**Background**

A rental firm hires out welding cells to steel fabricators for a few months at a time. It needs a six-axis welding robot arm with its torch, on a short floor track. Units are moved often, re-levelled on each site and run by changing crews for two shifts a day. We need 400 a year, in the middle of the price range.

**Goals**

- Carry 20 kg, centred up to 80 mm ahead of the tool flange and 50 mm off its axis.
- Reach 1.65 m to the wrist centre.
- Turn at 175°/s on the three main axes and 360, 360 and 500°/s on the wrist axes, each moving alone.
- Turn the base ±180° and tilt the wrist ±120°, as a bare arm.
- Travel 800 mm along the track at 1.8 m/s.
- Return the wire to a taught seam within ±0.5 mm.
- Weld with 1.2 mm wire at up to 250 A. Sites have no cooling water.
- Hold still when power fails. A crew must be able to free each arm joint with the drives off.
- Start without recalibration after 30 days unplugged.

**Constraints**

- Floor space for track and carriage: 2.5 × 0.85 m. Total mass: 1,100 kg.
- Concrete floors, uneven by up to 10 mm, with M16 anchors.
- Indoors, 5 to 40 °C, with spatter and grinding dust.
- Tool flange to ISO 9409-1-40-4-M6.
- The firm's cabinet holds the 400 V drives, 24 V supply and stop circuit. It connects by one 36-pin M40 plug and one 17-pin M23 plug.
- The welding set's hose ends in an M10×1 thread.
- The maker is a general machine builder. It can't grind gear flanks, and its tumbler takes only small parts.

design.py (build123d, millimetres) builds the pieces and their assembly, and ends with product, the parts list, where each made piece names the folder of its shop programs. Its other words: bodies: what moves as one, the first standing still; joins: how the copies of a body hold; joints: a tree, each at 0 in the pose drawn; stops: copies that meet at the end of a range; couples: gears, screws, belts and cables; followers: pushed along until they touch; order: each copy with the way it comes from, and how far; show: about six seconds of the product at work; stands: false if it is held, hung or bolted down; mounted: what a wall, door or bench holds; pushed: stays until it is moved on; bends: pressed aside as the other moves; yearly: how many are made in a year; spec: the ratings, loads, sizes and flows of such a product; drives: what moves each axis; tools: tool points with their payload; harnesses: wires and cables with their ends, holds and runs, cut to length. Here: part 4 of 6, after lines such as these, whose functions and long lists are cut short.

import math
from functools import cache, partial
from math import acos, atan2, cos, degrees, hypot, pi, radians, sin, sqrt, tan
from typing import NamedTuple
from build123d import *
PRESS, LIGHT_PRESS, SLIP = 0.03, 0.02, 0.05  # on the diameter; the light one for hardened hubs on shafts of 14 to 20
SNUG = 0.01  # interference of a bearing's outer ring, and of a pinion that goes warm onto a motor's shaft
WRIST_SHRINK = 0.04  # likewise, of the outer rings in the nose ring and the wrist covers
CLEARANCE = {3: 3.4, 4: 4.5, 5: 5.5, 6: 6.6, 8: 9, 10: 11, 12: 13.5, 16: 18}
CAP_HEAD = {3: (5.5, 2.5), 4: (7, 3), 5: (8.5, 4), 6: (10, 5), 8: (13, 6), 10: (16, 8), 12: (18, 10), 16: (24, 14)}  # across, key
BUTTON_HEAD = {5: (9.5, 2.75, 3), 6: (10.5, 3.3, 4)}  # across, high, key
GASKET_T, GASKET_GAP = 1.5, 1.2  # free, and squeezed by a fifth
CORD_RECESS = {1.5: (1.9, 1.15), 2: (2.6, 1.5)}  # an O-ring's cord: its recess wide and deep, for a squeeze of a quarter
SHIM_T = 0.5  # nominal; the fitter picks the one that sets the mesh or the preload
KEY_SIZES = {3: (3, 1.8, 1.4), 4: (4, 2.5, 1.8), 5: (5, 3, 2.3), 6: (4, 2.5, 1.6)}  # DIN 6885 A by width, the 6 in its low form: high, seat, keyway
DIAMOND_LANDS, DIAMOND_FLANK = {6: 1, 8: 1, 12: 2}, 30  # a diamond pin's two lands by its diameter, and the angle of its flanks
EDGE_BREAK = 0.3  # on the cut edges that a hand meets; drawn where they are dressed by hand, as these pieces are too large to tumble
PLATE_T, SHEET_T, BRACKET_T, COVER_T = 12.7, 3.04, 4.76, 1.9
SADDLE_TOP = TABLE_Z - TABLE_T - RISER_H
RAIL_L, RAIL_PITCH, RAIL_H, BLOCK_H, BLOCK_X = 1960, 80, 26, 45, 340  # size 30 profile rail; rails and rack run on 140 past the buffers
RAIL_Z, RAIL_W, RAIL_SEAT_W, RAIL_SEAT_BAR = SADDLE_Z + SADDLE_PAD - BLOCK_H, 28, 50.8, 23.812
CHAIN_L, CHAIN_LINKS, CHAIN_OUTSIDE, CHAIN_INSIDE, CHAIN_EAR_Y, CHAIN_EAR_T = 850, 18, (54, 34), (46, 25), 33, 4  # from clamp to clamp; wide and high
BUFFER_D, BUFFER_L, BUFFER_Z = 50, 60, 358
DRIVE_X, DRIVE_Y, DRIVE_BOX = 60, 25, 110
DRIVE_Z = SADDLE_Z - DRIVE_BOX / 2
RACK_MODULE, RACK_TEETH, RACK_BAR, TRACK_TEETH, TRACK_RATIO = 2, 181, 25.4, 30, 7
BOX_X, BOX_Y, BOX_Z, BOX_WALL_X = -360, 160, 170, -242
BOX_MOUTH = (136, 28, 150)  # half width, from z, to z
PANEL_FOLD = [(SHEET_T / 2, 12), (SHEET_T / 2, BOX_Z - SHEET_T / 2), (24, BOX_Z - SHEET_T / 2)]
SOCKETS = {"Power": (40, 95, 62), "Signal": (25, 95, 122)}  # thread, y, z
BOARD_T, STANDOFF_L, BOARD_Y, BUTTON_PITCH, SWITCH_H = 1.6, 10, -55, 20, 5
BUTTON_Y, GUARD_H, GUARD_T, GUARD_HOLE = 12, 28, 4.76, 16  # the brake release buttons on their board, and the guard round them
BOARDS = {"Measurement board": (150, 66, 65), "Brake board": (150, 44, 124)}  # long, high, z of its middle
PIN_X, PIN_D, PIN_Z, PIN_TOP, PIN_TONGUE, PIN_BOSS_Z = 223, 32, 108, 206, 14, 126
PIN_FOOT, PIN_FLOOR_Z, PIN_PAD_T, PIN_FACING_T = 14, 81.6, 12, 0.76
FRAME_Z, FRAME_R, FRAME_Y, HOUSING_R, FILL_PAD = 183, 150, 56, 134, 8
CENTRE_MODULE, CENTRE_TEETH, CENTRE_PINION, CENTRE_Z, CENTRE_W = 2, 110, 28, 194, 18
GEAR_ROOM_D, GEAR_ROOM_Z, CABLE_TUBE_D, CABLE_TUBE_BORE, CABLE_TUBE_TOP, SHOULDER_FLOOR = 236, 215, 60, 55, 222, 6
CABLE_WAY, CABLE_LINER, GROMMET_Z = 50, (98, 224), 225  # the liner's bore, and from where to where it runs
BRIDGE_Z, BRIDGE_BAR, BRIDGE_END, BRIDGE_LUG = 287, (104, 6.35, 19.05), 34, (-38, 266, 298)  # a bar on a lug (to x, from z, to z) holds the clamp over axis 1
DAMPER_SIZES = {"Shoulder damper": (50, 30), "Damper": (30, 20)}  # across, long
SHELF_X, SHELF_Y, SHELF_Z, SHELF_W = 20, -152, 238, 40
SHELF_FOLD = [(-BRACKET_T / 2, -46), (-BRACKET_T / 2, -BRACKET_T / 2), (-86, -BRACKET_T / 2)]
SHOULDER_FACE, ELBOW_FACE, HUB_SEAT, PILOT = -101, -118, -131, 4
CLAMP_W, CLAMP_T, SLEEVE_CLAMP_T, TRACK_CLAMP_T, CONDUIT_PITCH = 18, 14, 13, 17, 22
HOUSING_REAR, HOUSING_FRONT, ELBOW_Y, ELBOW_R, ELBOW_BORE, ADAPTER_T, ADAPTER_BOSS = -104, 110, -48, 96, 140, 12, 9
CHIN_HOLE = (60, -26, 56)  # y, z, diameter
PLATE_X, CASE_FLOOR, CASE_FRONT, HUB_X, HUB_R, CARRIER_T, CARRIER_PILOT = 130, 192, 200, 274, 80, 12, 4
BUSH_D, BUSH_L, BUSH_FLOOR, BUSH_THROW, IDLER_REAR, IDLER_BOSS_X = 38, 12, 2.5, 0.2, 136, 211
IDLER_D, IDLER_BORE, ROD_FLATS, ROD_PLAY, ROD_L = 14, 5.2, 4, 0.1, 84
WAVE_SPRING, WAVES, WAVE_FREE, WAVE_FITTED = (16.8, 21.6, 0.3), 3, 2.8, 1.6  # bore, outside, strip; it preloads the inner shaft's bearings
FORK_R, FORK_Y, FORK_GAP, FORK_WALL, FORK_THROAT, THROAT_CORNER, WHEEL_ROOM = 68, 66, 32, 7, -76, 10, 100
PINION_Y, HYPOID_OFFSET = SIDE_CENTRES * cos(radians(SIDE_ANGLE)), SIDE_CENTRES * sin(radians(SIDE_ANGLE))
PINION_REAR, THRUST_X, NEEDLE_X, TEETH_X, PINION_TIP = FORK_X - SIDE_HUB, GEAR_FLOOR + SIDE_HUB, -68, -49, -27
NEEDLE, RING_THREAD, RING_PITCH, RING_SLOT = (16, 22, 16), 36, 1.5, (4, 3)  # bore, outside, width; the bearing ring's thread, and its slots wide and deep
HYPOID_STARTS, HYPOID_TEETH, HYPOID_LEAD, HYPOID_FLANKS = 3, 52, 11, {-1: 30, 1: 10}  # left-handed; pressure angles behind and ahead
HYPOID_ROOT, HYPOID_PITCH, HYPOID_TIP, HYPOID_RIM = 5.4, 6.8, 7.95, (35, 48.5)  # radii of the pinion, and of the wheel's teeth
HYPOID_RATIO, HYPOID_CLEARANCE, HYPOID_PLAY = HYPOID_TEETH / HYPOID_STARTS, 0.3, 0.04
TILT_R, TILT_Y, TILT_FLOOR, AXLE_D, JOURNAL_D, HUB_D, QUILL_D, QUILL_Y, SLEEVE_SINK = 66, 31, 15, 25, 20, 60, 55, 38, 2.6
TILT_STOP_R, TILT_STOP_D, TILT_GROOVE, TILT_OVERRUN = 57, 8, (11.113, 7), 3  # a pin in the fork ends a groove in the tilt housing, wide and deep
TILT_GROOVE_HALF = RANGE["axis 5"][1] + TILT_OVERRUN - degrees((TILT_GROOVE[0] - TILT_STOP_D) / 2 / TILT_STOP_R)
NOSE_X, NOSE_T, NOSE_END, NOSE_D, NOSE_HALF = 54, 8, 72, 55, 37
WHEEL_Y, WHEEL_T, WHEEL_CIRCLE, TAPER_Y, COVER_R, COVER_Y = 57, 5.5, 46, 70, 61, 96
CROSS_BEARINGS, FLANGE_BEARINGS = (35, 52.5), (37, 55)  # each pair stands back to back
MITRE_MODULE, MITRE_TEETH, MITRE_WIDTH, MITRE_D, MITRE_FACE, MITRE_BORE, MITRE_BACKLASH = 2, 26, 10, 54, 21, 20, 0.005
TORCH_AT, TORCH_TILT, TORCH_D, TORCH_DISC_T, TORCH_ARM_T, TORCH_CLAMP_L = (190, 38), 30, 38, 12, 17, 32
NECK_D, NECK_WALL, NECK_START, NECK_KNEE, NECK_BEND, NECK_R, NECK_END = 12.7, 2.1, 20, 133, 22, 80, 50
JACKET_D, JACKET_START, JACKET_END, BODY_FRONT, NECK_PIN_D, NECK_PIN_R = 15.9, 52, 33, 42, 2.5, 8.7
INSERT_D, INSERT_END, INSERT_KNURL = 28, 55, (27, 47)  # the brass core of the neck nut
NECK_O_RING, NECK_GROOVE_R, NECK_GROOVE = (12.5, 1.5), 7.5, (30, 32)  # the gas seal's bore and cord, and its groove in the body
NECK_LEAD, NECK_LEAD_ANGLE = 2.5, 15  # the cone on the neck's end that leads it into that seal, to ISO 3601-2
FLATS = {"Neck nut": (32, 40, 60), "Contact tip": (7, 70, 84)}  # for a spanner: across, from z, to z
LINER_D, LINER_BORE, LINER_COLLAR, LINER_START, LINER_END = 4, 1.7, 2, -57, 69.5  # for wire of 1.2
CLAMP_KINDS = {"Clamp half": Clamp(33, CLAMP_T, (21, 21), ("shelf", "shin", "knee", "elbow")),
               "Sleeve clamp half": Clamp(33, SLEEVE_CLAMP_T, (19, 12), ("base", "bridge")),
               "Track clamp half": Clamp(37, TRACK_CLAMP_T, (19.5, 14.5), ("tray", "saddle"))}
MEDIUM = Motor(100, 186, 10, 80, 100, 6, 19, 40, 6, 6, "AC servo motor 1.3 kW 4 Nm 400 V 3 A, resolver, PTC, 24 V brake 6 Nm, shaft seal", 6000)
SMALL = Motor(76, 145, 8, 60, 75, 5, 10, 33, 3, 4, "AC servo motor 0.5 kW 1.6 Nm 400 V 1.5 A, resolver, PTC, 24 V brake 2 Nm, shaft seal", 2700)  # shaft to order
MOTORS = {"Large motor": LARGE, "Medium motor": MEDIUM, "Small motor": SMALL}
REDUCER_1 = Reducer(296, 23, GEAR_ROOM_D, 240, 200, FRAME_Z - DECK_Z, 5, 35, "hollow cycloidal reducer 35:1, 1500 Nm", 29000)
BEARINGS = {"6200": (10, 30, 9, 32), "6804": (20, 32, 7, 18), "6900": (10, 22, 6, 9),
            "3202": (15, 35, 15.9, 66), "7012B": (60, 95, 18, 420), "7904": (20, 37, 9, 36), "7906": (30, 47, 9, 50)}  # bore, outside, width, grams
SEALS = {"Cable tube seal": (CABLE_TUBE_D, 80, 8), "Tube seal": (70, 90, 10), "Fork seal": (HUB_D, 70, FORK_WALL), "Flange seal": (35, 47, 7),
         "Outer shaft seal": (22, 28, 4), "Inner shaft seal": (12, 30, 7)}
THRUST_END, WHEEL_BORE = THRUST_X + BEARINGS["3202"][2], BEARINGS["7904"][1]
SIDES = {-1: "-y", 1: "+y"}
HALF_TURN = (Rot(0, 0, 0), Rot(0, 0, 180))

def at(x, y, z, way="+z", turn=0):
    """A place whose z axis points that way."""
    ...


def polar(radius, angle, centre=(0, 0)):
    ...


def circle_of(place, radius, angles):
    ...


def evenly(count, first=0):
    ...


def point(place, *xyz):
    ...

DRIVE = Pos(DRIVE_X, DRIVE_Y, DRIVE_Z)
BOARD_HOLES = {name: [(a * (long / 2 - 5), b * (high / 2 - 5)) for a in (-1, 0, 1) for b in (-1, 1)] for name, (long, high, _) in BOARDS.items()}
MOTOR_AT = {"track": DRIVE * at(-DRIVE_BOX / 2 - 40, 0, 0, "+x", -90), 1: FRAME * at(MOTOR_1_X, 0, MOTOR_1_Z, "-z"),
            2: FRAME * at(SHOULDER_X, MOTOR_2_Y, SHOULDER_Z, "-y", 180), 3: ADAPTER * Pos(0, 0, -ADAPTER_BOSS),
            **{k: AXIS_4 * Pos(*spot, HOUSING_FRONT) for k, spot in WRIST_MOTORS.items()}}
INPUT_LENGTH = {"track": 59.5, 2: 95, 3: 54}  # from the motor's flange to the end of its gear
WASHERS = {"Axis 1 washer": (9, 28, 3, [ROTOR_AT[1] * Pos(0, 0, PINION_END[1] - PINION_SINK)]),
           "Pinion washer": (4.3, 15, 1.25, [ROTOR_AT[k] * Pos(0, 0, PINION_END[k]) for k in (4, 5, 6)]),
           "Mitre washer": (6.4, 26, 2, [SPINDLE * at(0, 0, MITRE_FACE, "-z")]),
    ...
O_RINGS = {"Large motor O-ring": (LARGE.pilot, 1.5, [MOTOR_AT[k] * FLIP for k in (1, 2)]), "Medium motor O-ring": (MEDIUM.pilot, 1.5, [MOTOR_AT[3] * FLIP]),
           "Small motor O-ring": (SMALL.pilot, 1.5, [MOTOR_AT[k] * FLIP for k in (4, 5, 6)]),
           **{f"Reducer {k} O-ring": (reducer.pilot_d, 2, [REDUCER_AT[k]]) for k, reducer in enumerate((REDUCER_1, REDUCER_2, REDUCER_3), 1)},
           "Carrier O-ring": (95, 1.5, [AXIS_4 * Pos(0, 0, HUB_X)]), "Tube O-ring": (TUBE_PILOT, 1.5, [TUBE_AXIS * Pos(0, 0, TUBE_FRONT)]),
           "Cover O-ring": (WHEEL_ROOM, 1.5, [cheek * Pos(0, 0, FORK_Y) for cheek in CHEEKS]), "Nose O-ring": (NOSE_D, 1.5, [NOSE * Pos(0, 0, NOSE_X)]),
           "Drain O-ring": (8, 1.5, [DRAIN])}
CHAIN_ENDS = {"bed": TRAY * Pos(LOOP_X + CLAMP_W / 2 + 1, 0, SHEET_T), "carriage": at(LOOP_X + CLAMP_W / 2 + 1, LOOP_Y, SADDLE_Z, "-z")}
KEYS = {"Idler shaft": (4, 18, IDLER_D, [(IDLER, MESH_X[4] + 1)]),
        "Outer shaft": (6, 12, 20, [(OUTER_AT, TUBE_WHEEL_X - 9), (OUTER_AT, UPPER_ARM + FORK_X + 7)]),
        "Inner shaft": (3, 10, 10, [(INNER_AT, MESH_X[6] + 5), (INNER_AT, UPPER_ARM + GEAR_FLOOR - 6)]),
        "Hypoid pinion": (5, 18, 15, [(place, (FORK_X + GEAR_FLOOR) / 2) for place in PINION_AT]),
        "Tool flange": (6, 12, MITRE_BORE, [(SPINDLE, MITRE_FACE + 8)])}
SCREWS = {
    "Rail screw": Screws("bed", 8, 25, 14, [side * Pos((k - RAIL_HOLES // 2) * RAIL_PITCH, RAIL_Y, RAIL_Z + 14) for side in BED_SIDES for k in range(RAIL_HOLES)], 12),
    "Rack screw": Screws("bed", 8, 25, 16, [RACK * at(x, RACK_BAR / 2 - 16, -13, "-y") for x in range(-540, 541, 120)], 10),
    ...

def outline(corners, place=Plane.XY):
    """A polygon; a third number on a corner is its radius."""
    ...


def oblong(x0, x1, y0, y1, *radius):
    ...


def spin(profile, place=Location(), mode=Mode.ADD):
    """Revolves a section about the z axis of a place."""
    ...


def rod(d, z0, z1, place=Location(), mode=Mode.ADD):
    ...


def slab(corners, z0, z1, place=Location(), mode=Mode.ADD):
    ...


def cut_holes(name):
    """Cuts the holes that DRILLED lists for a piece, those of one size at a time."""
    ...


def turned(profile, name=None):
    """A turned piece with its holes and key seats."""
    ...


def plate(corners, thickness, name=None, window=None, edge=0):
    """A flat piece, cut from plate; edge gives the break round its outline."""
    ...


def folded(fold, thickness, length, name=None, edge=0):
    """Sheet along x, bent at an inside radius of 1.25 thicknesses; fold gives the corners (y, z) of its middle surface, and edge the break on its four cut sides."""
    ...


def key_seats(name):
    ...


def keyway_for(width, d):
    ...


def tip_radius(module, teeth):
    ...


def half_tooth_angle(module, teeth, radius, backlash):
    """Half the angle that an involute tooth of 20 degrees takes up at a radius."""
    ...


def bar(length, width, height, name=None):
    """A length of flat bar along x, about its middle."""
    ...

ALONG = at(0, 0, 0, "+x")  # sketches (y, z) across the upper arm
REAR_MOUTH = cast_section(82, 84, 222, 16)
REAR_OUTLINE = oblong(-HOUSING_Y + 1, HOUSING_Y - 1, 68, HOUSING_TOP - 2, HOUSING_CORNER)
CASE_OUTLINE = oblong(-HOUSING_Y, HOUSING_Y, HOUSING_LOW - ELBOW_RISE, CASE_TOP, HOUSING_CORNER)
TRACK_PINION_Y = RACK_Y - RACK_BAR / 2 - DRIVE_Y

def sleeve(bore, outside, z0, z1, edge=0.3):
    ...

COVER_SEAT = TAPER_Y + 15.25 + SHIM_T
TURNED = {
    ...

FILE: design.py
    # The welding set's hose brings current, gas and wire through the handle, and screws into the body's M10x1
    # Body, neck, diffuser and tip carry the current; handle, sleeve, nut, jacket and insulator keep it off the outside
    "Torch body": [(5, -70), (10, -70, 1.5), (10, -34), (8.5, -34), (8.5, -30), (13, -30, 1), (13, 19), (17, 19), (17, 22, 1), (10.5, 22), (10.5, 26), (12, 26), (12, BODY_FRONT, 1),
                   (NECK_D / 2 + SLIP, BODY_FRONT), (NECK_D / 2 + SLIP, NECK_GROOVE[1]), (NECK_GROOVE_R, NECK_GROOVE[1]), (NECK_GROOVE_R, NECK_GROOVE[0]), (NECK_D / 2 + SLIP, NECK_GROOVE[0]),
                   (NECK_D / 2 + SLIP, NECK_START - LINER_COLLAR), (4.25, NECK_START - LINER_COLLAR), (4.25, -54), (4.5, -54), (4.5, -58), (5, -58)],
    "Torch sleeve": [(13 - PRESS, -30, 0.3), (TORCH_D / 2, -30, 0.3), (TORCH_D / 2, 17), (20, 17), (20, 28, 0.5), (17.3, 28), (17.3, 19), (13 - PRESS, 19, 0.3)],  # shut in between collar and handle
    "Torch handle": [(9.25, -245, 1), (15, -245, 1), (15, -122), (21, -118), (21, -30, 2), (10, -30), (10, -74), (9.25, -74)],
    # the insert draws the ferrule onto the body, metal on metal; the nut is only its insulating shell
    "Neck nut": [(INSERT_D / 2 - PRESS, 23, 0.3), (17, 23, 1), (17, 50), (13, 60), (8.2, 60), (8.2, INSERT_END), (INSERT_D / 2 - PRESS, INSERT_END, 1.8)],
    "Nut insert": [(12, 23), (INSERT_D / 2, 23, 0.3), (INSERT_D / 2, INSERT_END, 2), (8.2, INSERT_END), (8.2, JACKET_START), (11.25, JACKET_START), (11.25, 46), (12, 46)],
    "Neck ferrule": sleeve(NECK_D - 2 * PRESS, 22, BODY_FRONT, JACKET_START),
    "Diffuser": [(NECK_D / 2 + 0.05, JACKET_END), (8 - SLIP, JACKET_END, 0.3), (8 - SLIP, 61, 1), (6, 61), (6, 78, 0.5), (3, 78), (3, 68), (2.5, 68), (2.5, NECK_END), (NECK_D / 2 + 0.05, NECK_END)],
    "Nozzle seat": [(9 + SLIP, 22, 0.5), (12.5, 22, 2), (12.5, 52), (10.2, 52), (10.2, 54.5), (11, 54.5), (11, 63, 0.7), (9 + SLIP, 63)],
    "Nozzle washer": sleeve(22.2, 26, 52, 56),
    "Gas nozzle": [(11, 56), (13, 56), (13, 80), (9.5, 109), (8, 109), (8, 100), (10.5, 80), (10.5, 65), (11, 65)],
    "Contact tip": [(3, 70, 0.6), (3, 76), (2.2, 76), (2.2, 78), (4, 78), (4, 100), (2.5, 107), (0.7, 107), (0.7, 98.22), (1.3, 98), (1.3, 70)],
}


def make_motor_adapter():
    return turned(TURNED["Motor adapter"], "Motor adapter")


def make_seal_carrier():
    return turned(TURNED["Seal carrier"], "Seal carrier")


def make_tube_spacer():
    return turned(TURNED["Tube spacer"])


def make_outer_tube_spacer():
    return turned(TURNED["Outer tube spacer"])


def make_flange_spacer():
    return turned(TURNED["Flange spacer"])


def make_axle_spacer():
    return turned(TURNED["Axle spacer"])


def make_seal_sleeve():
    return turned(TURNED["Seal sleeve"])

def make_idler_bush():
    blank = turned(TURNED["Idler bush"], "Idler bush")
    with BuildPart() as bush:
        add(blank)
        with BuildSketch(Pos(BUSH_THROW, 0, -BUSH_L)):
            RegularPolygon((ROD_FLATS + ROD_PLAY) / 2, 6, major_radius=False)
        extrude(amount=BUSH_FLOOR, mode=Mode.SUBTRACT)
    return bush.part


def make_setting_rod():
    with BuildPart() as piece:
        with BuildSketch():
            RegularPolygon(ROD_FLATS / 2, 6, major_radius=False)
        extrude(amount=ROD_L)
    return piece.part


def make_cable_liner():
    return turned(TURNED["Cable liner"])


def make_bearing_ring():
    """Clamps a hypoid pinion's thrust bearing against its shim; slotted for a pin key, and set with thread-locking compound"""
    wide, deep = RING_SLOT
    with BuildPart() as ring:
        spin(TURNED["Bearing ring"])
        slab(oblong(-RING_THREAD, RING_THREAD, -wide / 2, wide / 2), 0, deep, mode=Mode.SUBTRACT)
    return ring.part


COVER_SPIGOT_Y, CUP_SEAT = FORK_Y - 2.5, (47 - WRIST_SHRINK) / 2
# the cover's turned side, from the spigot's face outward and inward
COVER_SPIGOT = [((WHEEL_ROOM - SLIP) / 2 - 0.5, COVER_SPIGOT_Y), ((WHEEL_ROOM - SLIP) / 2, COVER_SPIGOT_Y + 0.5), ((WHEEL_ROOM - SLIP) / 2, FORK_Y), (COVER_R + 1, FORK_Y)]
COVER_BORE = [(30, COVER_SPIGOT_Y), (30, TAPER_Y), (CUP_SEAT + 1, TAPER_Y), (CUP_SEAT, TAPER_Y + 1), (CUP_SEAT, COVER_SEAT), (19.5, COVER_SEAT), (19.5, TAPER_Y + 18)]


@cache
def wrist_cover_skin():
    with BuildPart() as skin:
        spin([(0, COVER_Y), (36, COVER_Y), (39, COVER_Y - 2), (43, COVER_Y - 9), (COVER_R - 2, FORK_Y + 9), (COVER_R - 0.4, FORK_Y + 6), (COVER_R, COVER_SPIGOT_Y - 3), (0, COVER_SPIGOT_Y - 3)])
        loft([outline(oblong(-long, long, -wide, wide), Plane.XY.offset(z))  # the fork's rib runs on over it
              for z, long, wide in ((FORK_Y + 5, COVER_R - 1, 5), (COVER_Y - 12, COVER_R - 3, 4.3), (COVER_Y - 2.5, 38, 3.5))], ruled=True)
    return skin.part


def make_wrist_cover():
    with BuildPart() as cover:
        add(wrist_cover_skin())
        spin([(0, 0), (COVER_R + 1, 0), *COVER_SPIGOT[::-1], *COVER_BORE, (0, COVER_BORE[-1][1])], mode=Mode.SUBTRACT)
        cut_holes("Wrist cover")
    return cover.part


def make_tilt_hub():
    return turned(TURNED["Tilt hub"], "Tilt hub")


def make_cross_shaft():
    return turned(TURNED["Cross shaft"], "Cross shaft")


NOSE_FLANGE = oblong(-TILT_Y, TILT_Y, -NOSE_HALF, NOSE_HALF, 6)


def make_nose_ring():
    with BuildPart() as ring:
        spin(TURNED["Nose ring"])
        slab(NOSE_FLANGE, 0, NOSE_END, mode=Mode.INTERSECT)
        cut_holes("Nose ring")
    return ring.part


def make_tool_flange():
    return turned(TURNED["Tool flange"], "Tool flange")


def make_torch_disc():
    return turned(TURNED["Torch disc"], "Torch disc")


def make_torch_body():
    return turned(TURNED["Torch body"], "Torch body")


def make_torch_sleeve():
    return turned(TURNED["Torch sleeve"], "Torch sleeve")


def make_torch_handle():
    return turned(TURNED["Torch handle"])


def with_flats(name):
    across, z0, z1 = FLATS[name]
    with BuildPart() as piece:
        spin(TURNED[name])
        for turn in HALF_TURN:
            slab(oblong(across / 2, across, -across, across), z0, z1, turn, Mode.SUBTRACT)
    return piece.part


def make_neck_nut():
    return with_flats("Neck nut")


def make_nut_insert():
    return turned(TURNED["Nut insert"])


def make_neck_ferrule():
    return turned(TURNED["Neck ferrule"], "Neck ferrule")


def make_diffuser():
    return turned(TURNED["Diffuser"], "Diffuser")


def make_nozzle_seat():
    return turned(TURNED["Nozzle seat"])


def make_nozzle_washer():
    return turned(TURNED["Nozzle washer"])


def make_gas_nozzle():
    return turned(TURNED["Gas nozzle"])


def make_contact_tip():
    return with_flats("Contact tip")


PIN_FLAT = PIN_BOSS_Z - PIN_Z + 10


def make_stop_pin():
    """Its tongue tips in the base's slot, so that axis 1 reaches both ends of its range."""
    with BuildPart() as pin:
        spin(TURNED["Stop pin"])
        for turn in HALF_TURN:
            slab(oblong(PIN_TONGUE / 2, PIN_D, -PIN_D, PIN_D), -20, PIN_FLAT, turn, Mode.SUBTRACT)
        cut_holes("Stop pin")
    return pin.part


PIN_PAD = oblong(-6, 6, -17, 17, 3)


def make_stop_pin_pad():
    """Presses its facing on the pin's flat foot, and stands the pin upright again."""
    return plate(PIN_PAD, PIN_PAD_T)


def make_pad_facing():
    """Greased: the pin's foot slides on it, where it would stick on the rubber"""
    return plate(PIN_PAD, PIN_FACING_T)


def make_outer_shaft():
    return turned(TURNED["Outer shaft"], "Outer shaft")


def make_inner_shaft():
    return turned(TURNED["Inner shaft"], "Inner shaft")


def along_neck(outside, bore, start, end):
    """A tube round the neck's bend, from a height in the torch to a length past the knee."""
    with BuildPart(mode=Mode.PRIVATE) as tube:
        with BuildLine(Plane.YZ) as path:
            FilletPolyline((0, start), (0, NECK_KNEE), polar(end, 90 + NECK_BEND, (0, NECK_KNEE)), radius=NECK_R)
        with BuildSketch(Plane.XY.offset(start)):
            Circle(outside / 2)
            Circle(bore / 2, mode=Mode.SUBTRACT)
        sweep(path=path.line)
    return tube.part


NECK_CONE = [(NECK_D / 2 - NECK_LEAD * tan(radians(NECK_LEAD_ANGLE)), NECK_START), (NECK_D / 2 + tan(radians(NECK_LEAD_ANGLE)), NECK_START + NECK_LEAD + 1)]


def make_torch_neck():
    """The edges of its lead-in are polished round"""
    tube = along_neck(NECK_D, NECK_D - 2 * NECK_WALL, NECK_START, NECK_END)
    with BuildPart() as neck:
        add(tube)
        spin([*NECK_CONE, (NECK_D, NECK_START)], mode=Mode.SUBTRACT)
    return neck.part


# ================================================================ milled pieces: an outline, from z, to z
def torch_foot_x(z):
    """Where the rear face of the torch clamp lies, at a height above the flange's axis."""
    return TORCH_AT[0] - TORCH_CLAMP_L / 2 / cos(radians(TORCH_TILT)) + (z - TORCH_AT[1]) * tan(radians(TORCH_TILT))


MILLED = {
    "Motor plate": (CASE_OUTLINE, HOUSING_FRONT, PLATE_X),
    "Tilt housing": ([(NOSE_X, -NOSE_HALF - 5), (NOSE_X, NOSE_HALF + 5), (35, TILT_R, 60), (-TILT_R, TILT_R, 64), (-TILT_R, -TILT_R, 64), (35, -TILT_R, 60)], -TILT_Y, TILT_Y),
    "Torch arm": ([(TORCH_DISC_T, -14), (torch_foot_x(-14), -14), (torch_foot_x(22), 22), (120, 28), (TORCH_DISC_T, 28)], -TORCH_ARM_T / 2, TORCH_ARM_T / 2),
    "Torch clamp": ([(-30, -0.5), (-30, -20, 4), (-15, -34, 8), (-15, -68, 4), (15, -68, 4), (15, -34, 8), (30, -20, 4), (30, -0.5)], -TORCH_CLAMP_L / 2, TORCH_CLAMP_L / 2),
    "Torch clamp cap": ([(30, 0.5), (30, 18, 4), (14, 27, 8), (-14, 27, 8), (-30, 18, 4), (-30, 0.5)], -TORCH_CLAMP_L / 2, TORCH_CLAMP_L / 2),
    "Handle boss": ([(-9, -17), (-9, -33, 4), (9, -33, 4), (9, -17)], -112, -80),  # for the welding set's wire button, which comes with its hose
    **{name: ([(-half, 0), (half, 0), (half, high, 1.5), (-half, high, 1.5)], -CLAMP_W / 2, CLAMP_W / 2) for name, (half, high, _, _) in CLAMP_KINDS.items()},
}
GROOVES = {"Torch clamp": [(0, TORCH_D)], "Torch clamp cap": [(0, TORCH_D)], "Handle boss": [(0, 42.1)],  # x, diameter
           **{name: [(side * CONDUIT_PITCH / 2, d) for side, d in zip(SIDES, kind.bores)] for name, kind in CLAMP_KINDS.items()}}


def milled_outline(name):
    with BuildSketch() as sketch:
        add(outline(MILLED[name][0]))
        for x, d in GROOVES.get(name, []):
            with Locations((x, 0)):
                Circle(d / 2, mode=Mode.SUBTRACT)
    return sketch.sketch


def milled(name):
    _, z0, z1 = MILLED[name]
    with BuildPart() as piece:
        extrude(Pos(0, 0, z0) * milled_outline(name), z1 - z0, dir=(0, 0, 1))
        cut_holes(name)
    return piece.part


def make_motor_plate():
    return milled("Motor plate")


def make_tilt_housing():
    """The ends of its groove meet the stop pin just beyond the range of axis 5"""
    block = milled("Tilt housing")
    with BuildPart() as housing:
        add(block)
        with BuildSketch(Plane.XY.offset(TILT_Y)):
            SlotArc(Edge.make_three_point_arc(*(polar(TILT_STOP_R, 180 + k * TILT_GROOVE_HALF) for k in (-1, 0, 1))), TILT_GROOVE[0])
        extrude(amount=TILT_GROOVE[1], dir=(0, 0, -1), mode=Mode.SUBTRACT)
    return housing.part


def make_torch_arm():
    return milled("Torch arm")


def make_torch_clamp():
    return milled("Torch clamp")


def make_torch_clamp_cap():
    return milled("Torch clamp cap")


def make_handle_boss():
    return milled("Handle boss")


def make_clamp_half():
    return milled("Clamp half")


def make_sleeve_clamp_half():
    return milled("Sleeve clamp half")


def make_track_clamp_half():
    return milled("Track clamp half")


# ================================================================ the arm's sheet pieces and boards
def make_hatch_cover():
    side = [(-250, 78, 20), (-134, 78, 10), (-134, 132, 40), (132, 132, 110)]
    return plate(side + [(x, -y, r) for x, y, r in side[::-1]], SHEET_T, "Hatch cover")


def make_connector_panel():
    return folded(PANEL_FOLD, SHEET_T, 2 * BOX_Y - 4, "Connector panel", EDGE_BREAK)


def make_panel_gasket():
    half, low, high = BOX_MOUTH
    return plate(oblong(3 - BOX_Y, BOX_Y - 3, 12, BOX_Z - 8, 4), GASKET_T, "Panel gasket", oblong(-half, half, low, high, 4))


def make_rear_gasket():
    return plate(REAR_OUTLINE, GASKET_T, "Rear gasket", REAR_MOUTH)


def make_elbow_gasket():
    return turned(oblong(76, 91, 0, GASKET_T), "Elbow gasket")


def make_cable_bracket():
    return folded(SHELF_FOLD, BRACKET_T, SHELF_W, "Cable bracket")


def make_cable_bridge():
    return bar(*BRIDGE_BAR, "Cable bridge")


def make_button_guard():
    """Each brake release button lies at the bottom of a hole of its own, which only a finger's tip enters"""
    long = BOARDS["Brake board"][0]
    return plate(oblong(-long / 2, long / 2, BUTTON_Y - GUARD_H / 2, BUTTON_Y + GUARD_H / 2, 3), GUARD_T, "Button guard")


def make_cable_guard():
    return plate(oblong(-92, -12, -10, 48, 4), SHEET_T, window=oblong(-82, -20, 1, 32, 10))


def bare_board(name):
    long, high, _ = BOARDS[name]
    with BuildPart() as board:
        with BuildSketch():
            Rectangle(long, high)
            with Locations(*BOARD_HOLES[name]):
                Circle(1.6, mode=Mode.SUBTRACT)
        extrude(amount=BOARD_T)
    return board.part


def make_measurement_board():
    return bare_board("Measurement board")


def make_brake_board():
    return bare_board("Brake board")


# ================================================================ bought parts
@cache
def make_screw(standard, d, length):
    across, high, key = BUTTON_HEAD[d] if standard == "ISO7380" else (CAP_HEAD[d][0], d, CAP_HEAD[d][1])
    head = [(across / 2, 0.15 * high), (0.4 * across, 0.65 * high), (0.25 * across, high)] if standard == "ISO7380" else [(across / 2, high, d / 12)]
    with BuildPart() as screw:
        spin([(0, -length), (d / 2, -length, d / 10), (d / 2, 0), (across / 2, 0), *head, (0, high)])
        with BuildSketch(Plane.XY.offset(high)):
            RegularPolygon(key / 2, 6, major_radius=False)
        extrude(amount=-0.55 * high, mode=Mode.SUBTRACT)
    return screw.part


def screws(name):
    s = SCREWS[name]
    return [seat * make_screw(s.standard, s.d, s.length) for seat in s.seats]


@cache
def make_key(shaft, under=0):
    width, length, _, _ = KEYS[shaft]
    with BuildPart(mode=Mode.PRIVATE) as key:
        with BuildSketch():
            SlotOverall(length, width - under, rotation=90)
        extrude(amount=KEY_SIZES[width][0])
    return key.part


def make_dowel(d, length):
    return turned([(0, 0), (d / 2, 0, d / 12), (d / 2, length, d / 12), (0, length)])


def make_diamond_pin(d, length):
    """Its round half is pressed in, and the floors of its two holes shut it in. Its head clocks the piece over it along y, and lets the holes' distance stray 0.13 along x."""
    shank, head, land = (d + LIGHT_PRESS) / 2, (d - SLIP) / 2, DIAMOND_LANDS[d] / 2
    waist = land + sqrt(head ** 2 - land ** 2) * tan(radians(DIAMOND_FLANK))
    tip, neck = waist / tan(radians(DIAMOND_FLANK)), length / 2 - 0.5
    with BuildPart() as pin:
        spin([(0, neck), (head, neck), (head, length, d / 12), (0, length)])
        slab([(waist, 0), (0, tip), (-waist, 0), (0, -tip)], neck, length, mode=Mode.INTERSECT)
        spin([(0, 0), (shank, 0, d / 12), (shank, neck, d / 12), (0, neck)])
    return pin.part


def make_stop_pin_pivot():
    """It slides in, and is pulled by its thread when a bent stop pin is changed."""
    return turned([(0, 0), (5, 0, 1), (5, 40, 0.5), (0, 40)], "Stop pin pivot")


def make_washer(name):
    bore, outside, thickness, _ = WASHERS[name]
    return turned(oblong(bore / 2, outside / 2, 0, thickness))


def make_o_ring(name):
    """At its free size, about the middle of its recess."""
    bore, cord, _ = O_RINGS[name]
    with BuildPart() as ring:
        with Locations((0, 0, -CORD_RECESS[cord][1] / 2)):
            Torus((bore + cord) / 2, cord / 2)
    return ring.part


def make_neck_o_ring():
    bore, cord = NECK_O_RING
    with BuildPart() as ring:
        Torus((bore + cord) / 2, cord / 2)
    return ring.part


def make_wave_spring():
    """Its crests stand a tenth into the seat's floor at z = 0, and into the bearing."""
    bore, outside, strip = WAVE_SPRING
    swing = (WAVE_FITTED - strip) / 2 + 0.1
    with BuildPart(mode=Mode.PRIVATE) as wave:
        for angle in range(0, 361, 45):
            with BuildSketch(Rot(0, 0, angle / WAVES) * Pos((bore + outside) / 4, 0, WAVE_FITTED / 2 + swing * sin(radians(angle))) * Plane.XZ.location):
                Rectangle((outside - bore) / 2, strip)
        loft()
    with BuildPart() as spring:
        with PolarLocations(0, WAVES):
            add(wave.part)
    return spring.part


def make_stud(length):
    return turned([(0, 0), (2.5, 0), (2.5, length, 0.5), (0, length)])


def make_clamp_nut():
    with BuildPart() as nut:
        with BuildSketch():
            RegularPolygon(4, 6, major_radius=False)
        extrude(amount=4.7)
        spin([(0, 4.7), (3.75, 4.7), (3.2, 6.2), (0, 6.2)])
        rod(5, 0, 6.2, mode=Mode.SUBTRACT)
    return nut.part


def make_grub_screw():
    with BuildPart() as screw:
        spin([(0, -8), (4, -8, 0.6), (4, 0), (0, 0)])
        with BuildSketch():
            RegularPolygon(2, 6, major_radius=False)
        extrude(amount=-3.1, mode=Mode.SUBTRACT)
    return screw.part


@cache
def make_inner_ring(number):
    bore, outside, width, _ = BEARINGS[number]
    seat, race = (bore - 0.008) / 2, (2 * bore + outside) / 6  # its bore lies under size, to ISO 492
    return turned([(seat, 0, 0.3), (race, 0), (race, width), (seat, width, 0.3)])


@cache
def make_outer_ring(number):
    """A ball bearing's outer ring comes with its balls, and its seals if it has any."""
    bore, outside, width, _ = BEARINGS[number]
    inner, race = (2 * bore + outside) / 6 + 0.02, (bore + 2 * outside) / 6
    return turned([(inner, 0.4), (race, 0.4), (race, 0), (outside / 2, 0, 0.3), (outside / 2, width, 0.3), (race, width), (race, width - 0.4), (inner, width - 0.4)])


TAPER_ROLLER_BEARING_BORE = 20  # bore
TAPER_ROLLER_BEARING_OD = 47  # outside diameter
TAPER_ROLLER_BEARING_T = 15.25  # width in all, back to back
TAPER_ROLLER_BEARING_B = 14  # width of the inner ring
TAPER_ROLLER_BEARING_CW = 12  # width of the outer ring
TAPER_ROLLER_BEARING_RI = 1  # inner ring: corner radius at the back, smallest
TAPER_ROLLER_BEARING_RO = 1.0  # outer ring: corner radius at the back, smallest
TAPER_ROLLER_BEARING_ROLLER = 6.3  # roller diameter, middle
TAPER_ROLLER_BEARING_N = 14  # rollers
TAPER_ROLLER_BEARING_ANGLE = 13.134  # outer raceway from the axis
TAPER_ROLLER_BEARING_LEAN = 11.067  # roller axis from the shaft's axis
TAPER_ROLLER_BEARING_APEX = -77.809  # height where the cones meet
TAPER_ROLLER_BEARING_S = 87.262  # from there to the roller's middle


def make_taper_roller_bearing_outer_ring():
    slope = math.tan(math.radians(TAPER_ROLLER_BEARING_ANGLE))
    with BuildPart() as ring:
        Cylinder(TAPER_ROLLER_BEARING_OD / 2, TAPER_ROLLER_BEARING_CW, align=(Align.CENTER, Align.CENTER, Align.MIN))
        fillet(ring.edges().filter_by(GeomType.CIRCLE).sort_by(Axis.Z)[0], TAPER_ROLLER_BEARING_RO)
        Cone(0.04 - TAPER_ROLLER_BEARING_APEX * slope, 0.04 + (TAPER_ROLLER_BEARING_CW - TAPER_ROLLER_BEARING_APEX) * slope, TAPER_ROLLER_BEARING_CW, align=(Align.CENTER, Align.CENTER, Align.MIN), mode=Mode.SUBTRACT)
    return ring.part


def make_taper_roller_bearing_inner_ring():
    half = math.radians(TAPER_ROLLER_BEARING_ANGLE - TAPER_ROLLER_BEARING_LEAN)  # the roller's own taper
    slope = math.tan(math.radians(TAPER_ROLLER_BEARING_LEAN) - half)
    long = 0.68 * TAPER_ROLLER_BEARING_B
    low, high = TAPER_ROLLER_BEARING_T - 0.87 * TAPER_ROLLER_BEARING_B, TAPER_ROLLER_BEARING_T - 0.19 * TAPER_ROLLER_BEARING_B  # the raceway lies between two ribs
    r_low, r_high = (low - TAPER_ROLLER_BEARING_APEX) * slope + 0.05, (high - TAPER_ROLLER_BEARING_APEX) * slope + 0.05
    cage = (TAPER_ROLLER_BEARING_BORE + TAPER_ROLLER_BEARING_OD) / 4 + 0.2 * TAPER_ROLLER_BEARING_ROLLER
    flare = 0.41 * TAPER_ROLLER_BEARING_B * math.tan(math.radians(TAPER_ROLLER_BEARING_LEAN))
    with BuildPart() as ring:
        with Locations((0, 0, (low + high) / 2)):
            Cone(cage - flare, cage + flare, 0.82 * TAPER_ROLLER_BEARING_B)
            Cone(cage - flare - 0.12 * TAPER_ROLLER_BEARING_ROLLER, cage + flare - 0.12 * TAPER_ROLLER_BEARING_ROLLER, 0.82 * TAPER_ROLLER_BEARING_B, mode=Mode.SUBTRACT)
        with Locations(*[Rot(0, 0, 360 * k / TAPER_ROLLER_BEARING_N) * Pos(0, 0, TAPER_ROLLER_BEARING_APEX) * Rot(0, TAPER_ROLLER_BEARING_LEAN, 0) * Pos(0, 0, TAPER_ROLLER_BEARING_S) for k in range(TAPER_ROLLER_BEARING_N)]):
            Cone((TAPER_ROLLER_BEARING_S - long / 2) * math.tan(half), (TAPER_ROLLER_BEARING_S + long / 2) * math.tan(half), long)
        with BuildSketch(Plane.XZ):
            Polygon((TAPER_ROLLER_BEARING_BORE / 2, TAPER_ROLLER_BEARING_T - TAPER_ROLLER_BEARING_B), (r_low + 0.12 * TAPER_ROLLER_BEARING_ROLLER, TAPER_ROLLER_BEARING_T - TAPER_ROLLER_BEARING_B), (r_low + 0.12 * TAPER_ROLLER_BEARING_ROLLER, low), (r_low, low), (r_high, high),
                    (r_high + 0.35 * TAPER_ROLLER_BEARING_ROLLER, high), (r_high + 0.35 * TAPER_ROLLER_BEARING_ROLLER, TAPER_ROLLER_BEARING_T), (TAPER_ROLLER_BEARING_BORE / 2, TAPER_ROLLER_BEARING_T), align=None)
        revolve(axis=Axis.Z)
        fillet(ring.edges().filter_by(GeomType.CIRCLE).group_by(Axis.Z)[-1].sort_by(SortBy.RADIUS)[0], TAPER_ROLLER_BEARING_RI)
    return ring.part


def make_seal(name):
    shaft, outside, width = SEALS[name]
    r, rim, wall = shaft / 2, outside / 2, min(1.5, width / 4)
    return turned([(rim, 0), (rim, width), (r + 0.6, width), (r + 0.6, 3), (r, 2), (r + 0.6, 1), (r + 0.5 + wall, 1), (r + 0.5 + wall, width - wall), (rim - wall, width - wall), (rim - wall, 0)])


def motor_sockets(motor):
    """The mouths of the power and the resolver socket."""
    if motor is SMALL:
        return [at(0, y, -motor.length, "-z") for y in (14, -14)]
    if motor is MEDIUM:
        return [at(motor.side / 2 + 10, y, -100, "+x") for y in (-14, 14)]
    return [at(motor.side / 2 + 14, y, 36 - motor.length, "+x") for y in (18, -18)]


def motor_bays(motor):
    """From z and to z of the winding, the brake and the resolver."""
    return [(-a * motor.length, -b * motor.length) for a, b in ((0.58, 0.12), (0.8, 0.66), (0.92, 0.84))]


@cache
def make_motor_housing(motor):
    half, notch = motor.side / 2, motor.circle / 2 * cos(pi / 4) - motor.screw
    square = [(half, -0.82 * half), (half, 0.82 * half), (0.82 * half, half), (-0.82 * half, half), (-half, 0.82 * half), (-half, -0.82 * half), (-0.82 * half, -half), (0.82 * half, -half)]
    with BuildPart() as housing:
        slab(square, -motor.length, 0)
        for angle in evenly(4):  # the corners are cut back for the screws
            slab(oblong(notch, half + 10, notch, half + 10, motor.screw / 2), -motor.length, -motor.flange, Rot(0, 0, angle), Mode.SUBTRACT)
        spin([(0, 0), ((motor.pilot - SLIP) / 2, 0), ((motor.pilot - SLIP) / 2, 3.5, 0.5), (0, 3.5)])
        if motor is not SMALL:
            for socket in motor_sockets(motor):
                rod(motor.side / 5, -15, 0, socket)
            with Locations(*circle_of(Pos(0, 0, -motor.length), 0.8 * half, [30, 150, 210, 330])):  # screws of the rear cover
                Cylinder(4.5, 6)
        with Locations(*circle_of(Location(), motor.circle / 2, evenly(4, 45))):
            Hole(CLEARANCE[motor.screw] / 2, motor.flange)
        shaft, room, (winding, brake, resolver) = motor.shaft / 2 + 2.52, 0.68 * half, motor_bays(motor)
        spin([(0, 4), (shaft, 4), (shaft, winding[1]), (room, winding[1]), (room, winding[0]), (shaft, winding[0]), (shaft, brake[1]), (room, brake[1]),
              (room, brake[0]), (0.55 * half, brake[0]), (0.55 * half, resolver[0] - 2), (0, resolver[0] - 2)], mode=Mode.SUBTRACT)
    return housing.part


@cache
def make_motor_stator(motor):
    half, (z0, z1) = motor.side / 2, motor_bays(motor)[0]
    return turned([(0.41 * half, z0 + 10), (0.45 * half, z0 + 2), (0.63 * half, z0 + 2), (0.68 * half, z0 + 10), (0.68 * half, z1 - 10), (0.63 * half, z1 - 2), (0.45 * half, z1 - 2), (0.41 * half, z1 - 10)])


@cache
def make_motor_brake(motor):
    return turned(sleeve(motor.shaft + 5.2, 0.68 * motor.side, *motor_bays(motor)[1], 1))


@cache
def make_motor_resolver(motor):
    return turned(sleeve(motor.shaft + 5.6, 0.55 * motor.side, *motor_bays(motor)[2], 1))


def feather(width, reach, z0, z1):
    """The key that a bought unit's shaft comes with."""
    slab(oblong(reach - 5, reach, -width / 2, width / 2), z0, z1)


@cache
def make_motor_rotor(motor):
    r, (z0, z1), end = motor.shaft / 2, motor_bays(motor)[0], motor_bays(motor)[2][0]
    shoulder = 18 if motor is SMALL else 6
    with BuildPart() as rotor:
        spin([(0, end), (r + 2.5, end), (r + 2.5, z0 + 0.05), (0.2 * motor.side, z0 + 0.05), (0.2 * motor.side, z1 - 0.05), (r + 2.5, z1 - 0.05),
              (r + 2.5, shoulder), (r, shoulder), (r, motor.reach, 0.5), (0, motor.reach)])
        feather(motor.key, r + 0.38 * motor.key, shoulder + 2, motor.reach - 2)
        cut_holes(next(f"{name} rotor" for name, size in MOTORS.items() if size is motor))
    return rotor.part


def make_reducer_case(reducer, name):
    bore, pilot, front = reducer.output_d / 2 + 0.03, (reducer.pilot_d - SLIP) / 2, reducer.output_z - PILOT - 3
    rear = [(pilot, -6, 0.5), (pilot - 8, -6), (pilot - 8, -reducer.back, 1)] if reducer.back > 6 else [(pilot, -reducer.back, 0.5)]
    with BuildPart() as case:
        spin([(bore, front), (reducer.barrel_d / 2, front, 2), (reducer.barrel_d / 2, reducer.flange_t), (reducer.flange_d / 2, reducer.flange_t, 2), (reducer.flange_d / 2, 0, 1),
              (pilot, 0), *rear, (bore, -reducer.back), (bore, 8), (bore + 5, 8), (bore + 5, 20), (bore, 20)])
        cut_holes(name)
    return case.part


def make_reducer_output(reducer, name):
    r, tube = (reducer.output_d - SLIP) / 2, CABLE_TUBE_D / 2
    if reducer is REDUCER_1:  # its centre tube guards the cables
        middle = [(CABLE_TUBE_BORE / 2, reducer.output_z, 10), (CABLE_TUBE_BORE / 2, FRAME_Z - CABLE_TUBE_TOP), (tube, FRAME_Z - CABLE_TUBE_TOP, 1), (tube, 40), (47, 40), (47, 28), (43, 28), (43, -reducer.back)]
    else:
        middle = [(0, reducer.output_z), (0, 36), (20, 36), (20, -reducer.back)]
    with BuildPart() as output:
        spin([(r, -reducer.back), (r, 8.03), (r + 5, 8.03), (r + 5, 19.97), (r, 19.97), (r, reducer.output_z, 1), *middle])
        cut_holes(name)
    return output.part


def make_reducer_sleeve():
    """The hollow input of reducer 1, which carries the centre gear."""
    seat = FRAME_Z - CENTRE_Z
    with BuildPart() as piece:
        spin([(CABLE_TUBE_D / 2 + 0.5, 39.95), (46.97, 39.95), (46.97, 28.05), (42.97, 28.05), (42.97, seat), (38, seat), (38, seat - CENTRE_W, 1), (CABLE_TUBE_D / 2 + 0.5, seat - CENTRE_W)])
        feather(10, 41, seat - CENTRE_W + 2, seat)
    return piece.part


def make_input_gear(motor, axis):
    """The input gear of a reducer, keyed and screwed to its motor's shaft."""
    length = INPUT_LENGTH[axis]
    with BuildPart() as gear:
        spin([((motor.shaft - SNUG) / 2, 6), (19, 6, 1), (19, length, 1), (0, length), (0, motor.reach + 1), ((motor.shaft - SNUG) / 2, motor.reach + 1)])
        slab(oblong(0, motor.shaft / 2 + 0.42 * motor.key, -motor.key / 2, motor.key / 2), 6, motor.reach, mode=Mode.SUBTRACT)
        cut_holes(f"Input {axis}")
    return gear.part


def make_track_gearbox():
    half, motor = DRIVE_BOX / 2, DRIVE.inverse() * MOTOR_AT["track"]
    with BuildPart() as box:
        Box(DRIVE_BOX, DRIVE_BOX, DRIVE_BOX)
        chamfer(box.edges().filter_by(Axis.Z), 4)
        slab(oblong(-50, 50, -50, 50, 8), 0, 40, motor)
        spin([(0, 0), (MEDIUM.pilot / 2, 0), (MEDIUM.pilot / 2, 4), (20, 4), (20, 75), (0, 75)], motor, Mode.SUBTRACT)
        spin([(0, -30), (35, -30), (35, 30), (17.53, 30), (17.53, half), (0, half)], at(0, 0, 0, "+y"), Mode.SUBTRACT)
        cut_holes("Track gearbox")
    return box.part


def make_gearbox_shaft():
    with BuildPart() as shaft:
        spin([(0, -29.95), (34.5, -29.95), (34.5, 29.95), (17.5, 29.95), (17.5, TRACK_PINION_Y - 5), (12.5, TRACK_PINION_Y - 5), (12.5, TRACK_PINION_Y + 22, 1), (0, TRACK_PINION_Y + 22)])
        feather(8, 15.5, TRACK_PINION_Y - 2, TRACK_PINION_Y + 20)
    return shaft.part


HYPOID_RISE = HYPOID_LEAD / (2 * pi)  # along the pinion, a radian


def thread_flank(radius, side):
    """How far a flank of the hypoid pinion lies from the middle of its tooth, along the axis."""
    return side * (HYPOID_LEAD / HYPOID_STARTS / 4 - (radius - HYPOID_PITCH) * tan(radians(HYPOID_FLANKS[side])))


def make_hypoid_pinion():
    """Its teeth pass through the needle bearing, which runs on the shank right behind them."""
    start, journal, seat, edges = TEETH_X, NEEDLE[0] / 2, BEARINGS["3202"][0] / 2, []

    def spot(radius, side, turn):
        return polar(radius, turn + degrees((thread_flank(radius, side) - start) / HYPOID_RISE))

    def land(a, b, radius):
        return Edge.make_three_point_arc(a, (Vector(a) + Vector(b)).normalized() * radius, b)

    for turn in evenly(HYPOID_STARTS):
        edges += [Edge.make_three_point_arc(*(spot(r, side, turn) for r in (HYPOID_ROOT, HYPOID_PITCH, HYPOID_TIP))) for side in SIDES]
        edges += [land(spot(HYPOID_TIP, -1, turn), spot(HYPOID_TIP, 1, turn), HYPOID_TIP),
                  land(spot(HYPOID_ROOT, 1, turn), spot(HYPOID_ROOT, -1, turn + 360 / HYPOID_STARTS), HYPOID_ROOT)]
    with BuildPart() as pinion:
        spin([(0, PINION_REAR + 1), (seat, PINION_REAR + 1, 0.5), (seat, THRUST_END), (10, THRUST_END), (10, NEEDLE_X - 2, 1), (journal, NEEDLE_X - 2), (journal, start), (0, start)])
        add(Solid.extrude_linear_with_rotation(Pos(0, 0, start) * Face(Wire(edges)), (0, 0, start), (0, 0, PINION_TIP - start), -360 * (PINION_TIP - start) / HYPOID_LEAD))
        cut_holes("Hypoid pinion")
        key_seats("Hypoid pinion")
    return pinion.part


def wheel_flank(radius, height, side):
    """A point of a hypoid wheel's flank, at a height over the pinion's axis: the farthest that the pinion's flank sweeps there."""
    half, angles = sqrt((HYPOID_TIP + 2 * HYPOID_CLEARANCE) ** 2 - height ** 2), []
    for aside in (half * k / 40 for k in range(-40, 41)):
        y = aside - HYPOID_OFFSET
        x, flank = -sqrt(radius ** 2 - y ** 2), thread_flank(hypot(aside, height), side) + side * HYPOID_PLAY / 2
        angles.append(atan2(y, x) + ((flank - x) / HYPOID_RISE + atan2(aside, height)) / HYPOID_RATIO)
    return *polar(radius, degrees(max(angles) if side > 0 else min(angles))), PINION_Y + height

def make_hypoid_wheel():
    (inner, outer), face, floor = HYPOID_RIM, HYPOID_ROOT + HYPOID_CLEARANCE, HYPOID_TIP + HYPOID_CLEARANCE
    radii, sections = [inner - 0.5 + (outer - inner + 1) * k / 5 for k in range(6)], []
    for height in (face - 0.1, (face + floor) / 2, floor):
        a, b = ([wheel_flank(r, height, side) for r in radii] for side in SIDES)
        sections.append(Wire([Edge.make_spline(a, parameters=radii), Edge.make_line(a[-1], b[-1]), Edge.make_spline(b[::-1], parameters=radii), Edge.make_line(b[0], a[0])]))
    with BuildPart() as wheel:
        spin([(WHEEL_BORE / 2, WHEEL_Y), (inner, WHEEL_Y), (inner, PINION_Y + face), (outer, PINION_Y + face), (outer, WHEEL_Y + WHEEL_T, 1), (WHEEL_BORE / 2, WHEEL_Y + WHEEL_T)])
        with PolarLocations(0, HYPOID_TEETH):
            add(Solid.make_loft(sections), mode=Mode.SUBTRACT)
        cut_holes("Hypoid wheel")
    return wheel.part


def mitre_gear(hub):
    """Straight teeth on a hub, whose section runs from the rim round the back to the toe; the tip of the pitch cone is the origin."""
    m, cone = MITRE_MODULE, MITRE_MODULE * MITRE_TEETH / sqrt(2)
    toe, spur_teeth = 1 - MITRE_WIDTH / cone, 2 * cone / m  # the teeth have the form of a spur gear on the back cone

    def on_cone(share, height):
        return share * (cone + height) / sqrt(2), share * (cone - height) / sqrt(2)

    def gap(share):
        a, b = ([polar(share * r, side * (180 / spur_teeth - half_tooth_angle(m, spur_teeth, r, MITRE_BACKLASH)), (-share * cone, 0)) for r in (cone - 1.1 * m, cone, cone + 1.1 * m)] for side in SIDES)
        foot_a, foot_b = ((-1.25 * m * share, flank[0][1]) for flank in (a, b))
        edges = [Edge.make_three_point_arc(*a), Edge.make_line(a[-1], b[-1]), Edge.make_three_point_arc(*b[::-1]), *Wire.make_polygon([b[0], foot_b, foot_a, a[0]], False).edges()]
        return Rot(0, 45, 0) * Pos(0, 0, share * cone) * Wire(edges)

    with BuildPart() as gear:
        spin([on_cone(toe, -2 * m), on_cone(toe, m), (MITRE_D / 2, MITRE_D / 2 * (cone - m) / (cone + m)), *hub])
        with PolarLocations(0, MITRE_TEETH, 180 / MITRE_TEETH):
            add(Solid.make_loft([gap(toe - 0.05), gap(1.15)]), mode=Mode.SUBTRACT)
    return gear.part


def make_mitre_gear():
    back, bore, (width, reach) = FLANGE_BEARINGS[0] - SHIM_T, (MITRE_BORE - PRESS) / 2, keyway_for(KEYS["Tool flange"][0], MITRE_BORE)
    blank = mitre_gear([(19, 32), (19, back, 1.5), (bore, back, 0.5), (bore, MITRE_FACE)])
    with BuildPart() as gear:
        add(blank)
        slab(oblong(0, reach, -width / 2, width / 2), 0, back, mode=Mode.SUBTRACT)
    return gear.part


def make_cross_mitre_gear():
    bore, floor = (AXLE_D + 1) / 2, CROSS_BEARINGS[0] - 1
    blank = mitre_gear([(MITRE_D / 2, QUILL_Y, 0.3), (WHEEL_BORE / 2, QUILL_Y, 0.3), (WHEEL_BORE / 2, floor), (bore, floor), (bore, MITRE_FACE)])
    with BuildPart() as gear:
        add(blank)
        cut_holes("Cross mitre gear")
    return gear.part


def make_needle_bearing():
    bore, outside, width = NEEDLE
    return turned(sleeve(bore + PRESS, outside, 0, width, 0.5))


def rail_section(play=0):
    half = RAIL_W / 2 + play
    side = [(half, -play), (half, 11.7), (half - 3.75, 15.1), (half - 3.75, 17.7), (half, 20.8), (half, RAIL_H + play)]
    return side + [(-y, z) for y, z in side[::-1]]


def make_rail():
    with BuildPart() as rail:
        slab(rail_section(), -RAIL_L / 2, RAIL_L / 2, ALONG)
        cut_holes("Rail")
    return rail.part


def make_rail_block():
    with BuildPart() as block:
        slab(oblong(-30, 30, 6, BLOCK_H, 1), -35, 35, ALONG)
        slab(oblong(-28, 28, 6, 40), -48.7, 48.7, ALONG)
        slab(rail_section(0.05), -50, 50, ALONG, Mode.SUBTRACT)
        cut_holes("Rail block")
    return block.part


def make_buffer():
    return turned([(0, -20), (5, -20, 1), (5, 0), (BUFFER_D / 2, 0), (BUFFER_D / 2, BUFFER_L, 4), (0, BUFFER_L)])


def make_damper(name):
    across, length = DAMPER_SIZES[name]
    return turned([(0, 0), (across / 2, 0), (across / 2, length, 2), (0, length)], name)


def make_oil_plug(d=10, length=8):
    with BuildPart() as plug:
        rod(d, 1 - length, 1)
        with BuildSketch(Plane.XY.offset(1)):
            RegularPolygon(d / 4, 6, major_radius=False)
        extrude(amount=-4, mode=Mode.SUBTRACT)
    return plug.part


def make_grease_cartridge():
    """Its brush ends just over the track's pinion"""
    end = DRIVE_Z + tip_radius(RACK_MODULE, TRACK_TEETH) + 0.5 - SADDLE_TOP
    return turned([(0, end), (4, end), (4, -10), (5, -10, 0.5), (5, 0), (11, 0), (11, 55, 2), (0, 55)])


SOCKET_OUT, SOCKET_IN = 18, 14


def make_socket(name):
    r = SOCKETS[name][0] / 2
    return turned([(0, -SOCKET_IN), (r, -SOCKET_IN, 1), (r, 0), (r + 5, 0), (r + 5, 4, 1), (r, 4), (r, SOCKET_OUT, 1), (0, SOCKET_OUT)])


def make_socket_nut(name):
    r = SOCKETS[name][0] / 2
    with BuildPart() as nut:
        with BuildSketch():
            RegularPolygon(r + 3, 6, major_radius=False)
            Circle(r, mode=Mode.SUBTRACT)
        extrude(amount=-5)
    return nut.part


def make_standoff():
    with BuildPart() as standoff:
        with BuildSketch():
            RegularPolygon(2.75, 6, major_radius=False)
            Circle(1.5, mode=Mode.SUBTRACT)
        extrude(amount=STANDOFF_L)
    return standoff.part


def make_battery():
    with BuildPart() as battery:
        slab(oblong(-12, 12, -46, 46, 3), 0, 2)
        slab(oblong(-16, 16, -30, 30, 4), 0, 20)
        cut_holes("Battery")
    return battery.part


def make_energy_chain(half):
    """Its links open for the cables, and carry the upper strand."""
    (x0, y, low), (x1, _, high) = map(point, CHAIN_ENDS.values())
    radius, middle = (high - low - CHAIN_OUTSIDE[1]) / 2, (low + high) / 2
    bend = (CHAIN_L - CLAMP_W - 2 - pi * radius + x0 + x1) / 2
    with BuildPart() as chain:
        with BuildLine() as way:
            Line((x0, y, middle - radius), (bend, y, middle - radius))
            ThreePointArc((bend, y, middle - radius), (bend + radius, y, middle), (bend, y, middle + radius))
            Line((bend, y, middle + radius), (x1, y, middle + radius))
        path = way.wire()
        across = lambda share: Plane(path @ share, (0, 1, 0), path % share)
        with BuildSketch(across(0)):
            Rectangle(*CHAIN_OUTSIDE)
            Rectangle(*CHAIN_INSIDE, mode=Mode.SUBTRACT)
        sweep(path=path)
        with Locations([across((k + 0.5) / CHAIN_LINKS) for k in range(CHAIN_LINKS)]):
            Box(CHAIN_INSIDE[0] - 2, CHAIN_OUTSIDE[1] + 6, 26, mode=Mode.SUBTRACT)
        for end in CHAIN_ENDS.values():
            for y in (-CHAIN_EAR_Y, CHAIN_EAR_Y):
                slab(oblong(4, 34, y - 7, y + 7), 0, CHAIN_EAR_T, end)
        cut_holes("Energy chain")
        split(bisect_by=Plane.XY.offset(middle), keep=half)
    return chain.part


def make_grommet():
    r = CHIN_HOLE[2] / 2
    with BuildPart() as grommet:
        spin([(0, 3), (r + 4, 3, 1), (r + 4, 0), (r + 2, 0), (r + 2, -12, 2.5), (0, -12)])
        for side, d in zip(SIDES, (15, 10)):
            rod(d, -12, 3, Pos(side * CONDUIT_PITCH / 2, 0), Mode.SUBTRACT)
    return grommet.part


def make_frame_grommet():
    """Shuts the cable way of axis 1 against spatter and dust"""
    r, low = CABLE_TUBE_D / 2 + 3.2, GROMMET_Z
    with BuildPart() as grommet:
        spin([(0, low), (r, low, 1.5), (r, low + 5.4), (r + 4, low + 5.4), (r + 4, low + 8, 1), (0, low + 8)])
        for side, d in zip(SIDES, CLAMP_KINDS["Sleeve clamp half"].bores):
            rod(d + 1, low, low + 8, Pos(-side * CONDUIT_PITCH / 2, 0), Mode.SUBTRACT)
    return grommet.part
